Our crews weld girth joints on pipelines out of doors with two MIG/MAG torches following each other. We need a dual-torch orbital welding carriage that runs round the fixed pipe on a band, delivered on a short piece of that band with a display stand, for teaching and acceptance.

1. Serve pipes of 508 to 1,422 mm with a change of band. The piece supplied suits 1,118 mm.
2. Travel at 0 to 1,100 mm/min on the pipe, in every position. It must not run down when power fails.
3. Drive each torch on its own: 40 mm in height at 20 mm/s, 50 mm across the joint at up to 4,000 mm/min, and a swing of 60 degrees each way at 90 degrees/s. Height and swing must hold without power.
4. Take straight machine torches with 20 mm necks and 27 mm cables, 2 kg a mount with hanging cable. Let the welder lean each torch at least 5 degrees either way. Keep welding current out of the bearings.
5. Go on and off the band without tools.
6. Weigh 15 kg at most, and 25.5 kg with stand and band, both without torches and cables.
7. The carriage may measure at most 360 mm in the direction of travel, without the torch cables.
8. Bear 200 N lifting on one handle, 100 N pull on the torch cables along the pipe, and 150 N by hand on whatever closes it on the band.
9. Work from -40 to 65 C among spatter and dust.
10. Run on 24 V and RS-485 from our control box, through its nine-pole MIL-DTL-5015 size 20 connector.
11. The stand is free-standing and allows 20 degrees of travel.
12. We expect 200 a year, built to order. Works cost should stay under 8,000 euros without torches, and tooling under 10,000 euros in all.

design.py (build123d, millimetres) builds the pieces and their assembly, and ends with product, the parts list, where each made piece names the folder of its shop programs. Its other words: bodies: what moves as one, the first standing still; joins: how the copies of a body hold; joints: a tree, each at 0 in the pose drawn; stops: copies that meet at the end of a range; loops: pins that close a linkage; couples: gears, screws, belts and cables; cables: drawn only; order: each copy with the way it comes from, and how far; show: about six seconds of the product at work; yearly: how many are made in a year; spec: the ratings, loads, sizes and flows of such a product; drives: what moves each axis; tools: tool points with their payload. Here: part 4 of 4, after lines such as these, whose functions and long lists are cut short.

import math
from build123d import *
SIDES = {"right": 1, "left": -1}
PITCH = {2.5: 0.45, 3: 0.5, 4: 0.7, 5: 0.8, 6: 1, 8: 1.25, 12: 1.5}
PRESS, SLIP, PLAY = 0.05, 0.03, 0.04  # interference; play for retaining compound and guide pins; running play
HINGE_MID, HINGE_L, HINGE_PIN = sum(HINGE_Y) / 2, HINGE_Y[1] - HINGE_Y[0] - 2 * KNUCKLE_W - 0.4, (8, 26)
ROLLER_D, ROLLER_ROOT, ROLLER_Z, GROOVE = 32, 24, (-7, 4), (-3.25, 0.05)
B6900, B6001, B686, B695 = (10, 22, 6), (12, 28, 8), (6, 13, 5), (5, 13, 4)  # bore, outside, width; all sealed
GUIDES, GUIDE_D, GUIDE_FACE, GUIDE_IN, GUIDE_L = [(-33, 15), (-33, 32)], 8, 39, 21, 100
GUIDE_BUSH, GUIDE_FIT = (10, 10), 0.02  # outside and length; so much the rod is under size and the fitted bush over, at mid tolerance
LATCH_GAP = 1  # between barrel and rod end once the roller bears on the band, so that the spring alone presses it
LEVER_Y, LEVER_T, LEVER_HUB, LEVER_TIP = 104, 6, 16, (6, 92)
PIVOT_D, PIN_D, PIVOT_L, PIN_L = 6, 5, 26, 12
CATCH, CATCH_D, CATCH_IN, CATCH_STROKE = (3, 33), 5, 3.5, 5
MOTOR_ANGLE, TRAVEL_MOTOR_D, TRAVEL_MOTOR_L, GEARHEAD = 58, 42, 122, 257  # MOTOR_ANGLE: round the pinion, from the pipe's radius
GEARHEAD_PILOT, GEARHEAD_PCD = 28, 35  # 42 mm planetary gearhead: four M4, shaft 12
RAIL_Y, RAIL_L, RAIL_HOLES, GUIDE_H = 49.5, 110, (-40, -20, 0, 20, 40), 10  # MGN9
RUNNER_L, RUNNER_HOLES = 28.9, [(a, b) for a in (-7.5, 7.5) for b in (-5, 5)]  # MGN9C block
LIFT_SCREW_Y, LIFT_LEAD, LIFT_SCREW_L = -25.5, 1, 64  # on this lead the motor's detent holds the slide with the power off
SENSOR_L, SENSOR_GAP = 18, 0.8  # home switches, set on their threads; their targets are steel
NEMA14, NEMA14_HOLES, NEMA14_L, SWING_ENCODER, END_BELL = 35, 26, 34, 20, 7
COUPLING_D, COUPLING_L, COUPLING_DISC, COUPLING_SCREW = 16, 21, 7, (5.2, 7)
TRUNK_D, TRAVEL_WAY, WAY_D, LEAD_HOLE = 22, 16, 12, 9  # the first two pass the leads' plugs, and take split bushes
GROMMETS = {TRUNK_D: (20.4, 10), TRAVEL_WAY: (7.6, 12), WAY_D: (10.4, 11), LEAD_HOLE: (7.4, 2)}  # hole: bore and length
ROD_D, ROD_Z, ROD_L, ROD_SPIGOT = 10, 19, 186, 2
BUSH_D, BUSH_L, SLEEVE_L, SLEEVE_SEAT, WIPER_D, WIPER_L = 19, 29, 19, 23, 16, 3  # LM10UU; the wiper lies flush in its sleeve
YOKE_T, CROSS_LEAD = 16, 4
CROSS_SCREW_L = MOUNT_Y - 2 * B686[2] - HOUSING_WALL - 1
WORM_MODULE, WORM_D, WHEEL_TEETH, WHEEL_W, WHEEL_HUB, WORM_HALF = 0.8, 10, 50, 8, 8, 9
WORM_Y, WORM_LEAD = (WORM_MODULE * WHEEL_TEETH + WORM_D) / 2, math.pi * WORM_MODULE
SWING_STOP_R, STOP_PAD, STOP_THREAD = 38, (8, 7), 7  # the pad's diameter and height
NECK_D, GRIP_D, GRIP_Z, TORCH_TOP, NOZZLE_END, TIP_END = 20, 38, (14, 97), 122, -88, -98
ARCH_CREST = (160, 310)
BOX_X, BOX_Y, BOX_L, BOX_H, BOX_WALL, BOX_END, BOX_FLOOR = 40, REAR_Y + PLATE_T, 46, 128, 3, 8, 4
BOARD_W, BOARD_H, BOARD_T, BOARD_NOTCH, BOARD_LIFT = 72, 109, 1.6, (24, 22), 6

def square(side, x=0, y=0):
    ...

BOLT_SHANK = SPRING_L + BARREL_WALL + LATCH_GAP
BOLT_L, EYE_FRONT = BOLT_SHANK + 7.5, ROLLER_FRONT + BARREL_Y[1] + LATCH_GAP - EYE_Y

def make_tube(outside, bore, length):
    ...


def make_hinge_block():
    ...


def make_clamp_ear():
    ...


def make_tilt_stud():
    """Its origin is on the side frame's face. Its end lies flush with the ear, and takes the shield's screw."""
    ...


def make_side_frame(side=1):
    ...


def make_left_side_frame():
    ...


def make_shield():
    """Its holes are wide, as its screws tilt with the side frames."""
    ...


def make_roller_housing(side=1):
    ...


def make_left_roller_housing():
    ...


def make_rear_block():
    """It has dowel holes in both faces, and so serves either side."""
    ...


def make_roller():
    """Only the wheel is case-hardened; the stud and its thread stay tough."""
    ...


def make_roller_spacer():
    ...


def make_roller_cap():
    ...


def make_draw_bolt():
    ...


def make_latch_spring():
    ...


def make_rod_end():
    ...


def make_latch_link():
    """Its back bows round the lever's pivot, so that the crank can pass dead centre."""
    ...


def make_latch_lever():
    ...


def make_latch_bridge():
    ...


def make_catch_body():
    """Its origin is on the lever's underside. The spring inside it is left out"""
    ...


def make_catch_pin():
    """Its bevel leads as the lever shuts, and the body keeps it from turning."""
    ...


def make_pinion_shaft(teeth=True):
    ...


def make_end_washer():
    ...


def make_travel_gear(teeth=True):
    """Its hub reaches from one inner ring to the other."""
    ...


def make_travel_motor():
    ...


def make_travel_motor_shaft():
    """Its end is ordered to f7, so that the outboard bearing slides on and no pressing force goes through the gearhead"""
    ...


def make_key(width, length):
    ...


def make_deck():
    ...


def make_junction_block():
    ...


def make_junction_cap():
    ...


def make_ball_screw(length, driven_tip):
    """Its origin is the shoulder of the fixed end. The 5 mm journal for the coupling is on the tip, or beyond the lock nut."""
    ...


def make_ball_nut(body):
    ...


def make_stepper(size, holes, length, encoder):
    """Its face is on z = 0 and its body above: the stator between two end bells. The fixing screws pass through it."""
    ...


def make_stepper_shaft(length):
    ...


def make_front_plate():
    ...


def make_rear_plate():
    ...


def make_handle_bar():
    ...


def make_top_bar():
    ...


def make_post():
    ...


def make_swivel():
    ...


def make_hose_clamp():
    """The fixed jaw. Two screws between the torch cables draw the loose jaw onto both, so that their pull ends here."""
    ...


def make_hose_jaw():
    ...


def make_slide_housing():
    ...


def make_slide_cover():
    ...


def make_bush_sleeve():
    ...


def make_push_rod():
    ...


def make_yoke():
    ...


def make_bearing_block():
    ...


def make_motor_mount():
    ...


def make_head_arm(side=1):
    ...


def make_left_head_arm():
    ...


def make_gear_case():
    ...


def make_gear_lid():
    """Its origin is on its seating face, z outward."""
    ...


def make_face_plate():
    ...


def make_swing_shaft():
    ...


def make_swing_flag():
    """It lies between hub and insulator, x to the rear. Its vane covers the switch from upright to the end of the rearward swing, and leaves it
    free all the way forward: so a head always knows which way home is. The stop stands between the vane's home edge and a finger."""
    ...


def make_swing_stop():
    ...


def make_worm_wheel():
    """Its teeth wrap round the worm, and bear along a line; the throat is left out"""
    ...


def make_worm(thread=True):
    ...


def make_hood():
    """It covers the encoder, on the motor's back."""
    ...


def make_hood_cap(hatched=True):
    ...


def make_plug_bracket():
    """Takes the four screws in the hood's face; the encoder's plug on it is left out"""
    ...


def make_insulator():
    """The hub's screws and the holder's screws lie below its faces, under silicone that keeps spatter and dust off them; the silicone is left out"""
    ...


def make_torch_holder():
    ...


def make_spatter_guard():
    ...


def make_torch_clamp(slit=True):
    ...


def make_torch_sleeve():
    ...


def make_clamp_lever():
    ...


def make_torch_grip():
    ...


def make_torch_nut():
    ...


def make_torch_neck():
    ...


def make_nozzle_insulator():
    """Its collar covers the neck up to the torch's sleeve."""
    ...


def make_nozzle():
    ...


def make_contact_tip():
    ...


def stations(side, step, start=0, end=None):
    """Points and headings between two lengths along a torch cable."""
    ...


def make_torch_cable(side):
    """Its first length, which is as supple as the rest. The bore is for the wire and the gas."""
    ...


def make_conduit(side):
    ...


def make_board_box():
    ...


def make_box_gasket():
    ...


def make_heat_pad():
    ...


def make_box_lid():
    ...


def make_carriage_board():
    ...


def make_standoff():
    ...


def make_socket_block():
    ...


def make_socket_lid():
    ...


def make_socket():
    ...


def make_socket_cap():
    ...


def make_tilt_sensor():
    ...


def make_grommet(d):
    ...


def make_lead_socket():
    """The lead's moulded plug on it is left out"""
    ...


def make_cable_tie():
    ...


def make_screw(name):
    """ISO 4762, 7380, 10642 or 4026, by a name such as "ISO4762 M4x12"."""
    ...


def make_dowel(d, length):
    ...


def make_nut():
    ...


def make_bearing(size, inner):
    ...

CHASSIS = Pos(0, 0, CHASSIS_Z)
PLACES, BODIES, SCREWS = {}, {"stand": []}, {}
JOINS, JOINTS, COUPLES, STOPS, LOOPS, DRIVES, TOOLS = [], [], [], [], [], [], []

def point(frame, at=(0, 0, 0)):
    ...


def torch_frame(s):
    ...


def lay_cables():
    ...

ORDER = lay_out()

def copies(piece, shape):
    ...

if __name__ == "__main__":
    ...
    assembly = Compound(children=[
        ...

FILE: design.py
        *copies("Pinion shaft", make_pinion_shaft()),  # Pinion shaft
        *copies("Bearing 6001 outer", make_bearing(B6001, False)),  # Bearing 6001 outer
        *copies("Bearing 6001 inner", make_bearing(B6001, True)),  # Bearing 6001 inner
        *copies("Travel motor", make_travel_motor()),  # Travel motor
        *copies("Travel motor shaft", make_travel_motor_shaft()),  # Travel motor shaft
        *copies("Travel gear", make_travel_gear()),  # Travel gear
        *copies("Pinion key", make_key(4, 14)),  # Pinion key
        *copies("Dowel 3x12", make_dowel(3, 12)),  # Dowel 3x12
        *copies("Cap screw M4x25", make_screw("ISO4762 M4x25")),  # Cap screw M4x25
        *copies("End washer", make_end_washer()),  # End washer
        *copies("Button screw M4x10", make_screw("ISO7380 M4x10")),  # Button screw M4x10
        *copies("Cap screw M5x16", make_screw("ISO4762 M5x16")),  # Cap screw M5x16
        *copies("Right side frame", make_side_frame()),  # Right side frame
        *copies("Hinge block", make_hinge_block()),  # Hinge block
        *copies("Hinge pin", make_dowel(*HINGE_PIN)),  # Hinge pin
        *copies("Guide bush", make_tube(GUIDE_BUSH[0] + SLIP, GUIDE_D + GUIDE_FIT, GUIDE_BUSH[1])),  # Guide bush
        *copies("Clamp ear", make_clamp_ear()),  # Clamp ear
        *copies("Tilt stud", make_tilt_stud()),  # Tilt stud
        *copies("Set screw M6x16", make_screw("ISO4026 M6x16")),  # Set screw M6x16
        *copies("Button screw M4x20", make_screw("ISO7380 M4x20")),  # Button screw M4x20
        *copies("Rear block", make_rear_block()),  # Rear block
        *copies("Roller", make_roller()),  # Roller
        *copies("Bearing 6900 outer", make_bearing(B6900, False)),  # Bearing 6900 outer
        *copies("Bearing 6900 inner", make_bearing(B6900, True)),  # Bearing 6900 inner
        *copies("Roller spacer", make_roller_spacer()),  # Roller spacer
        *copies("Roller nut", make_nut()),  # Roller nut
        *copies("Roller cap", make_roller_cap()),  # Roller cap
        *copies("Cap screw M5x45", make_screw("ISO4762 M5x45")),  # Cap screw M5x45
        *copies("Latch bridge", make_latch_bridge()),  # Latch bridge
        *copies("Stop pin", make_dowel(PIN_D, PIVOT_L)),  # Stop pin
        *copies("Latch lever", make_latch_lever()),  # Latch lever
        *copies("Latch link", make_latch_link()),  # Latch link
        *copies("Rod end", make_rod_end()),  # Rod end
        *copies("Link pin", make_dowel(PIN_D, PIN_L)),  # Link pin
        *copies("Pivot pin", make_dowel(PIVOT_D, PIVOT_L)),  # Pivot pin
        *copies("Catch body", make_catch_body()),  # Catch body
        *copies("Catch pin", make_catch_pin()),  # Catch pin
        *copies("Button screw M5x16", make_screw("ISO7380 M5x16")),  # Button screw M5x16
        *copies("Countersunk screw M4x10", make_screw("ISO10642 M4x10")),  # Countersunk screw M4x10
        *copies("Left side frame", make_left_side_frame()),  # Left side frame
        *copies("Slide housing", make_slide_housing()),  # Slide housing
        *copies("Bearing block", make_bearing_block()),  # Bearing block
        *copies("Cross screw", make_ball_screw(CROSS_SCREW_L, False)),  # Cross screw
        *copies("Cross nut", make_ball_nut(YOKE_T)),  # Cross nut
        *copies("Yoke", make_yoke()),  # Yoke
        *copies("Bush sleeve", make_bush_sleeve()),  # Bush sleeve
        *copies("Wiper", make_tube(WIPER_D, ROD_D + 0.05, WIPER_L)),  # Wiper
        *copies("Linear bush", make_tube(BUSH_D, ROD_D + 0.03, BUSH_L)),  # Linear bush
        *copies("Push rod", make_push_rod()),  # Push rod
        *copies("Set screw M4x8", make_screw("ISO4026 M4x8")),  # Set screw M4x8
        *copies("Motor mount", make_motor_mount()),  # Motor mount
        *copies("Cap screw M4x45", make_screw("ISO4762 M4x45")),  # Cap screw M4x45
        *copies("Cap screw M3x30", make_screw("ISO4762 M3x30")),  # Cap screw M3x30
        *copies("Slide cover", make_slide_cover()),  # Slide cover
        *copies("Button screw M3x10", make_screw("ISO7380 M3x10")),  # Button screw M3x10
        *copies("Junction block", make_junction_block()),  # Junction block
        *copies("Junction cap", make_junction_cap()),  # Junction cap
        *copies("Cap screw M4x55", make_screw("ISO4762 M4x55")),  # Cap screw M4x55
        *copies("Lead socket 3", make_lead_socket()),  # Lead socket 3
        *copies("Lead socket 4", make_lead_socket()),  # Lead socket 4
        *copies("Lead socket 6", make_lead_socket()),  # Lead socket 6
        *copies("Lead socket 8", make_lead_socket()),  # Lead socket 8
        *copies("Deck", make_deck()),  # Deck
        *copies("Top bar", make_top_bar()),  # Top bar
        *copies("Rear plate", make_rear_plate()),  # Rear plate
        *copies("Post", make_post()),  # Post
        *copies("Front plate", make_front_plate()),  # Front plate
        *copies("Button screw M4x12", make_screw("ISO7380 M4x12")),  # Button screw M4x12
        *copies("Cap screw M4x20", make_screw("ISO4762 M4x20")),  # Cap screw M4x20
        *copies("Handle bar", make_handle_bar()),  # Handle bar
        *copies("Button screw M8x20", make_screw("ISO7380 M8x20")),  # Button screw M8x20
        *copies("Cable tie", make_cable_tie()),  # Cable tie
        *copies("Board box", make_board_box()),  # Board box
        *copies("Socket block", make_socket_block()),  # Socket block
        *copies("Cap screw M4x10", make_screw("ISO4762 M4x10")),  # Cap screw M4x10
        *copies("Grommet 22", make_grommet(TRUNK_D)),  # Grommet 22
        *copies("Standoff", make_standoff()),  # Standoff
        *copies("Heat pad", make_heat_pad()),  # Heat pad
        *copies("Carriage board", make_carriage_board()),  # Carriage board
        *copies("Cap screw M3x5", make_screw("ISO4762 M3x5")),  # Cap screw M3x5
        *copies("Box gasket", make_box_gasket()),  # Box gasket
        *copies("Box lid", make_box_lid()),  # Box lid
        *copies("Grommet 12", make_grommet(WAY_D)),  # Grommet 12
        *copies("Tilt sensor", make_tilt_sensor()),  # Tilt sensor
        *copies("Socket lid", make_socket_lid()),  # Socket lid
        *copies("Control socket", make_socket()),  # Control socket
        *copies("Socket cap", make_socket_cap()),  # Socket cap
        *copies("Swivel", make_swivel()),  # Swivel
        *copies("Cap screw M6x30", make_screw("ISO4762 M6x30")),  # Cap screw M6x30
        *copies("Hose clamp", make_hose_clamp()),  # Hose clamp
        *copies("Hose jaw", make_hose_jaw()),  # Hose jaw
        *copies("Cap screw M6x20", make_screw("ISO4762 M6x20")),  # Cap screw M6x20
        *copies("Right roller housing", make_roller_housing()),  # Right roller housing
        *copies("Guide rod", make_dowel(GUIDE_D - GUIDE_FIT, GUIDE_L)),  # Guide rod
        *copies("Latch spring", make_latch_spring()),  # Latch spring
        *copies("Draw bolt", make_draw_bolt()),  # Draw bolt
        *copies("Left roller housing", make_left_roller_housing()),  # Left roller housing
        *copies("Shield", make_shield()),  # Shield
        *copies("Button screw M5x10", make_screw("ISO7380 M5x10")),  # Button screw M5x10
        *copies("Gear case", make_gear_case()),  # Gear case
        *copies("Worm", make_worm()),  # Worm
        *copies("Gear lid", make_gear_lid()),  # Gear lid
        *copies("Swing shaft", make_swing_shaft()),  # Swing shaft
        *copies("Worm wheel", make_worm_wheel()),  # Worm wheel
        *copies("Swing flag", make_swing_flag()),  # Swing flag
        *copies("Swing stop", make_swing_stop()),  # Swing stop
        *copies("Stepper 35", make_stepper(NEMA14, NEMA14_HOLES, NEMA14_L, SWING_ENCODER)),  # Stepper 35
        *copies("Stepper shaft 35", make_stepper_shaft(NEMA14_L)),  # Stepper shaft 35
        *copies("Hood", make_hood()),  # Hood
        *copies("Bearing 695 outer", make_bearing(B695, False)),  # Bearing 695 outer
        *copies("Bearing 695 inner", make_bearing(B695, True)),  # Bearing 695 inner
        *copies("Wheel key", make_key(3, 12)),  # Wheel key
        *copies("Face plate", make_face_plate()),  # Face plate
        *copies("Button screw M4x6", make_screw("ISO7380 M4x6")),  # Button screw M4x6
        *copies("Cap screw M3x40", make_screw("ISO4762 M3x40")),  # Cap screw M3x40
        *copies("Plug bracket", make_plug_bracket()),  # Plug bracket
        *copies("Button screw M2.5x5", make_screw("ISO7380 M2.5x5")),  # Button screw M2.5x5
        *copies("Grommet 9", make_grommet(LEAD_HOLE)),  # Grommet 9
        *copies("Hood cap", make_hood_cap()),  # Hood cap
        *copies("Cap screw M3x60", make_screw("ISO4762 M3x60")),  # Cap screw M3x60
        *copies("Right head arm", make_head_arm()),  # Right head arm
        *copies("Cap screw M4x12", make_screw("ISO4762 M4x12")),  # Cap screw M4x12
        *copies("Torch holder", make_torch_holder()),  # Torch holder
        *copies("Torch clamp", make_torch_clamp()),  # Torch clamp
        *copies("Cap screw M6x16", make_screw("ISO4762 M6x16")),  # Cap screw M6x16
        *copies("Insulator", make_insulator()),  # Insulator
        *copies("Spatter guard", make_spatter_guard()),  # Spatter guard
        *copies("Button screw M3x6", make_screw("ISO7380 M3x6")),  # Button screw M3x6
        *copies("Countersunk screw M5x16", make_screw("ISO10642 M5x16")),  # Countersunk screw M5x16
        *copies("Torch sleeve", make_torch_sleeve()),  # Torch sleeve
        *copies("Torch neck", make_torch_neck()),  # Torch neck
        *copies("Torch grip", make_torch_grip()),  # Torch grip
        *copies("Torch nut", make_torch_nut()),  # Torch nut
        *copies("Right torch cable", make_torch_cable(1)),  # Right torch cable
        *copies("Clamp lever", make_clamp_lever()),  # Clamp lever
        *copies("Contact tip", make_contact_tip()),  # Contact tip
        *copies("Nozzle insulator", make_nozzle_insulator()),  # Nozzle insulator
        *copies("Nozzle", make_nozzle()),  # Nozzle
        *copies("Left head arm", make_left_head_arm()),  # Left head arm
        *copies("Left torch cable", make_torch_cable(-1)),  # Left torch cable
        *copies("Lower conduit", make_conduit(-1)),  # Lower conduit
        *copies("Upper conduit", make_conduit(1)),  # Upper conduit
    ])


def made(material, finish, *names, **more):
    return {name: {"folder": name.lower().replace(" ", "_"), "material": material, "finish": finish, **more} for name in names}


def thread(male, d, start, end, pitch=None):
    return {"male": male, "d": d, "pitch": pitch or PITCH[d], "from": list(start), "to": list(end)}


def bought(name, finish, material, grams, *threads):
    return {"bought": name, "finish": finish, "material": material, "grams": grams, **({"threads": list(threads)} if threads else {})}


ALUMINIUM, BLACK, NICKEL, STEEL = "aluminium 6061-T6", "black anodised", "nickel", "steel C45"
TORCH = "MIG machine torch 500 A, straight, with cable"
TRAVEL_UNIT = f"DC servo motor 24 V 40 W with {GEARHEAD}:1 gearhead, long keyed shaft, RS-422 encoder and power-off brake"
STEPPER_42 = "stepper motor NEMA 17, 24 V 2 A 0.45 N m, with through fixing holes and RS-422 encoder"
STEPPER_35 = "stepper motor NEMA 14, 24 V 0.8 A 0.18 N m, with through fixing holes and RS-422 encoder"
CATCH_UNIT = f"spring latch M8 with pull knob, bevelled pin {CATCH_D}, stroke {CATCH_STROKE}, 8 N"
LIFT_UNIT, CROSS_UNIT, GUIDE_UNIT = f"ball screw 8 x {LIFT_LEAD}, ends machined", f"ball screw 8 x {CROSS_LEAD}, ends machined", f"linear guide MGN9C, two blocks, rail {RAIL_L} tapped from below"
BLACK_SCREWS = ("ISO4762 M5x20", "ISO10642 M5x16", "ISO4026 M6x16")  # on the stand and the head arms, and the hardened ones that lock the tilt
SCREW_END = thread(True, 6, (0, 0, -10), (0, 0, -18), 0.75)

product = {
    "name": "Dual-torch orbital pipeline welding carriage",
    "yearly": 200,  # built to order
    "pieces": {
        **made("mild steel S235", "black paint", "Stand foot", "Stand ring", "Stand rib"),
        **made("spring steel", "blackened steel", "Band"),
        **made(STEEL, "blackened steel", "Rack", "Rack spacer", "Swing shaft"),
        **made(ALUMINIUM, BLACK, "Base plate", "Hinge block", "Clamp ear", "Drive cheek", "Drive case", "Column wall", "Motor shelf", "Nut arm", "Junction block", "Front plate",
               "Rear plate", "Shield", "Deck", "Handle bar", "Top bar", "Post", "Swivel", "Slide housing", "Slide cover", "Bush sleeve",
               "Bearing block", "Motor mount", "Right head arm", "Left head arm", "Gear case", "Gear lid", "Face plate", "Hood",
               "Hood cap", "Torch holder", "Torch clamp", "Board box", "Box lid", "Socket block", "Hose clamp", "Hose jaw"),
        **made(ALUMINIUM, NICKEL, "Right side frame", "Left side frame", "Right roller housing", "Left roller housing", "Rear block", "Roller cap", "Junction cap"),
        **made(ALUMINIUM, "aluminium", "Socket lid"),
        **made("case-hardening steel 16MnCr5", "steel", "Roller"),
        **made("alloy steel 42CrMo4", "steel", "Pinion shaft", "Travel gear", "Worm"),
        **made("alloy steel 42CrMo4", "blackened steel", "Tilt stud"),
        **made("hardened shaft steel", "chrome", "Push rod"),
        **made("stainless steel 303", "stainless steel", "Roller spacer", "End washer"),
        **made("stainless steel 303", "stainless steel", "Draw bolt", threads=[thread(True, 6, (0, 0, -BOLT_L), (0, 0, -BOLT_SHANK - 2))]),
        **made("stainless steel 303", "stainless steel", "Rod end", threads=[thread(False, 6, (0, EYE_FRONT, 0), (0, EYE_FRONT + 9, 0))]),
        **made("stainless steel 304", "stainless steel", "Latch lever", "Retainer", "Plug bracket"),
        **made("alloy steel 42CrMo4", NICKEL, "Latch link", "Latch bridge"),
        **made("mild steel S235", "blackened steel", "Band rib", "Lift plate", "Yoke", "Swing flag"),
        **made("spring steel", "blackened steel", "Latch spring"),
        **made("phenolic laminate", "#8a5a3c plastic", "Insulator"),
        **made("phenolic laminate", "black plastic", "Torch sleeve"),
        **made("brass C260", "brass", "Spatter guard"),
        **made("foam", "black rubber", "Box gasket"),  # closed-cell, self-adhesive
        **made("FR4", "green", "Carriage board"),
        # Every screw and plain nut, and the draw bolts, go in with medium thread locker, which is not listed as a join
        **{piece: {"bought": standard, "finish": "blackened steel" if standard in BLACK_SCREWS else "stainless steel"} for piece, standard in SCREWS.items()},
        **{f"Bearing {size} {ring}": {"bought": f"BEARING {size}"} for size in (686, 695, 6900, 6001) for ring in ("outer", "inner")},
        "Band screw": {"bought": "ISO10642 M3x10", "finish": "blackened steel"},
        "Sensor nut": {"bought": "ISO4035 M5x0.5"},
        "Roller nut": {"bought": "ISO7040 M8"},
        "Dowel 3x12": {"bought": "ISO2338 3x12"},
        **{piece: bought(f"hardened dowel pin ISO 8734 {d}x{length}", "steel", "bearing steel 100Cr6", round(d * d * length / 162, 1))
           for piece, (d, length) in {"Hinge pin": HINGE_PIN, "Pivot pin": (PIVOT_D, PIVOT_L), "Stop pin": (PIN_D, PIVOT_L), "Link pin": (PIN_D, PIN_L)}.items()},
        "Guide rod": bought(f"hard-chromed shaft {GUIDE_D} f7 x {GUIDE_L}, induction-hardened, ends chamfered", "chrome", STEEL, 39),
        "Guide bush": bought("plain bush ISO 3547 8 x 10 x 10, PTFE-lined", "bronze", "bronze", 2),
        "Catch body": bought(CATCH_UNIT, "stainless steel", "stainless steel", 5, thread(True, 8, (0, 0, 0), (0, 0, LEVER_T + 2))),
        "Catch pin": bought(CATCH_UNIT, "black plastic", "stainless steel", 7),
        "Worm wheel": bought(f"worm wheel, throated, module {WORM_MODULE}, {WHEEL_TEETH} teeth, centres {WORM_Y:g}, keyed bore 10", "bronze", "phosphor bronze", 93),
        "Buffer": {"bought": "FOOT 6x2"},
        "Swing stop": bought(f"stop screw M4 with a polyurethane sleeve {STOP_PAD[0]} x {STOP_PAD[1]}", "black plastic", "stainless steel", 2, thread(True, 4, (0, 0, 0), (0, 0, -STOP_THREAD))),
        **{f"Grommet {d}": bought(f"split cable bush for a {d} mm hole, {length} long", "black rubber", "rubber", round((d * d - bore * bore) * length / 1000 + 0.1, 1))
           for d, (bore, length) in GROMMETS.items()},
        "Pinion key": bought("parallel key DIN 6885 A 4x4x14", "steel", STEEL, 1.7),
        "Wheel key": bought("parallel key DIN 6885 A 3x3x12", "steel", STEEL, 0.8),
        "Travel motor": bought(TRAVEL_UNIT, "black paint", "steel", 780, *[thread(False, 4, (x, y, 0), (x, y, -9)) for x, y in square(GEARHEAD_PCD / math.sqrt(2))]),
        "Travel motor shaft": bought(TRAVEL_UNIT, "steel", "steel", 52),
        "Stepper 42": bought(STEPPER_42, "black paint", "steel", 310),
        "Stepper shaft 42": bought(STEPPER_42, "steel", "steel", 8),
        "Stepper 35": bought(STEPPER_35, "black paint", "steel", 185),
        "Stepper shaft 35": bought(STEPPER_35, "steel", "steel", 7),
        "Coupling": bought(f"Oldham coupling {COUPLING_D} x {COUPLING_L}, clamp hubs, bores 5 and 5, 0.7 N m", "aluminium", "aluminium", 9),
        "Lift screw": bought(LIFT_UNIT, "steel", "steel", 30, SCREW_END),
        "Lift nut": bought(LIFT_UNIT, "steel", "steel", 20),
        "Cross screw": bought(CROSS_UNIT, "steel", "steel", 44, SCREW_END),
        "Cross nut": bought(CROSS_UNIT, "steel", "steel", 24),
        "Lock nut": bought("bearing lock nut with collar M6x0.75", "blackened steel", "steel", 2, thread(False, 6, (0, 0, 0), (0, 0, 7), 0.75)),
        "Rail": bought(GUIDE_UNIT, "steel", "steel", 42, *[thread(False, 3, (0, 0, z), (5, 0, z)) for z in RAIL_HOLES]),
        "Runner": bought(GUIDE_UNIT, "steel", "steel", 16, *[thread(False, 3, (GUIDE_H, y, z), (GUIDE_H - 4.5, y, z)) for y, z in RUNNER_HOLES]),
        "Linear bush": bought("linear ball bushing LM10UU", "steel", "steel", 30),
        "Wiper": bought("rod wiper 10 x 16 x 3", "black rubber", "rubber NBR", 0.5),
        "Home sensor": bought("inductive proximity switch M5x0.5, flush, 1.5 mm range, 24 V NPN", "stainless steel", "stainless steel", 3, thread(True, 5, (0, 0, 0), (0, 0, -SENSOR_L), 0.5)),
        **{f"Lead socket {poles}": bought(f"panel socket M8, {poles} poles, keyed", "black plastic", "brass", 4, thread(True, 8, (0, 0, 0), (0, 0, -5), 0.5)) for poles in (3, 4, 6, 8)},
        "Cable tie": bought("cable tie 3.6 x 100", "black plastic", "PA6", 0.4),
        "Standoff": bought("hexagon spacer M3x6, male and female", "brass", "brass", 1, thread(True, 3, (0, 0, 0), (0, 0, 0.5 - BOX_FLOOR)), thread(False, 3, (0, 0, BOARD_LIFT), (0, 0, 1))),
        "Heat pad": bought("thermal gap pad 52 x 45 x 6, 3 W/mK, self-adhesive", "grey plastic", "silicone", 35),
        "Tilt sensor": bought("inclinometer module 3.3 V, I2C, potted", "black plastic", "plastic", 5),
        "Control socket": bought("connector MIL-DTL-5015 MS3102 size 20, 9 poles, 24 V 13 A", "#8d8a5c paint", "aluminium", 35, thread(True, 31.75, (0, 0, 8), (0, 0, 20), 1.411)),
        "Socket cap": bought("protective cap MS25043 size 20", "#8d8a5c paint", "aluminium", 25, thread(False, 31.75, (0, 0, 6.5), (0, 0, 20), 1.411)),
        "Clamp lever": bought("adjustable clamping lever M5x17", "dark grey paint", "zinc", 25, thread(True, 5, (0, 0, 0), (0, 0, -17))),
        "Torch neck": bought(TORCH, "brass", "brass", 260, thread(False, 6, (0, 0, -70), (0, 0, -60))),
        "Torch grip": bought(TORCH, "#26282a plastic", "PA6-GF30", 70),
        "Torch nut": bought(TORCH, "#26282a plastic", "PA6-GF30", 12),
        "Right torch cable": bought(TORCH, "black plastic", "rubber", 190),
        "Left torch cable": bought(TORCH, "black plastic", "rubber", 190),
        **{f"{name} conduit": bought("corrugated sleeve 31, over the torch cable", "black plastic", "rubber EPDM", 60) for name in ("Lower", "Upper")},
        "Nozzle insulator": bought("nozzle insulator 13 x 18 with collar, ceramic", "black plastic", "ceramic", 9),
        "Nozzle": bought("gas nozzle 21 x 74, push-on", "copper", "copper", 70),
        "Contact tip": bought("contact tip M6 for 1.2 wire", "copper", "copper", 9, thread(True, 6, (0, 0, -70), (0, 0, -61))),
    },
    "bodies": BODIES,
    "joins": JOINS,
    "joints": JOINTS,
    "stops": STOPS,
    "loops": LOOPS,
    "couples": COUPLES,
    "drives": DRIVES,
    "tools": TOOLS,
    # Rails, fused in the control box, through the control socket (capped as drawn), and each clamped on the board: 24 V 8 A for the motors and the brake,
    # which the stop button on the pendant cuts, and 24 V 0.5 A for the logic and the home switches; 5 V 0.7 A and 3.3 V 0.3 A from the board's regulators.
    # Commands: isolated RS-485 with a ground of its own, by the 3 mm lead from the control socket.
    # Each of the seven encoders has a screened lead apart from its motor's, to an RS-422 receiver and a timer of its own; six more timers make the steps.
    # Travel motor (limited to 1.1 A) and its brake: DRV8871 and a MOSFET, by the 4 mm lead through the base plate; its encoder by the 3 mm lead.
    # Lift motors (set to 0.4 A): a DRV8825 each; they and their encoders by the 3 and 4 mm leads inside the column.
    # Cross motors (set to 1.2 A): a DRV8825 each, by the 5 mm leads to the 4-pole sockets in the box's lid; their encoders to the 6-pole ones.
    # Swing motors (0.8 A): a DRV8825 each, by the 5 mm leads over the top bar to the 4-pole sockets on the junction blocks.
    # Swing encoders and switches: by the other 5 mm leads, to the 8-pole sockets, which the motors' plugs don't fit.
    # Lift and cross switches: by the 3 and 2.5 mm leads and the lid's 3-pole sockets. All six switches reach the controller by optocouplers.
    # Inclinometer: I2C of the controller, by the 2.5 mm lead inside the socket block.
    # Welding current, wire and gas: from the two power sources and their feeders, by the 27 mm torch cables.
    "cables": lay_cables(),
    "order": ORDER,
    "show": [
        {"move": {"travel": -8, "right lift": 18, "left lift": 18, "right cross": 20, "left cross": 20}, "seconds": 1.2},
        {"move": {"right lift": -4, "left lift": 0}, "seconds": 0.7},
        *[{"move": {"travel": -6 + 2 * k, "right cross": 20 + 5 * way, "left cross": 20 - 8 * way, "right swing": -6 * way, "left swing": 9 * way}, "seconds": 0.45, "steady": True}
          for k, way in enumerate((1, -1) * 4)],
        {"move": {"right lift": 18, "left lift": 18, "right swing": 0, "left swing": 0, "right cross": 0, "left cross": 0}, "seconds": 0.7},
        {"move": {"travel": 0, "right lift": 0, "left lift": 0}, "seconds": 0.8},
    ],
    "spec": {"grams": 25500, "volts": 24,
             "work": [{"drive": f"{name} lever", "by": "hand", "out": f"{name} latch", "travel": ROLLER_D - ROLLER_ROOT + LATCH_GAP} for name in SIDES],
             "loads": [{"on": "Handle bar-1", "newtons": 200, "way": [0, 0, 1]}, {"on": "Hose clamp-1", "newtons": 100, "way": [0, 1, 0]},
                       {"joint": "right lever", "newtons": 150}],
             "flows": [{"of": "argon", "bar": 0.2, "in": point(CHASSIS, stations(s, 2, 0, ARCH_CREST[0])[-2][0]), "out": point(torch_frame(s), (5.5, 0, NOZZLE_END + 2)), "bore": 2} for s in SIDES.values()]},
}
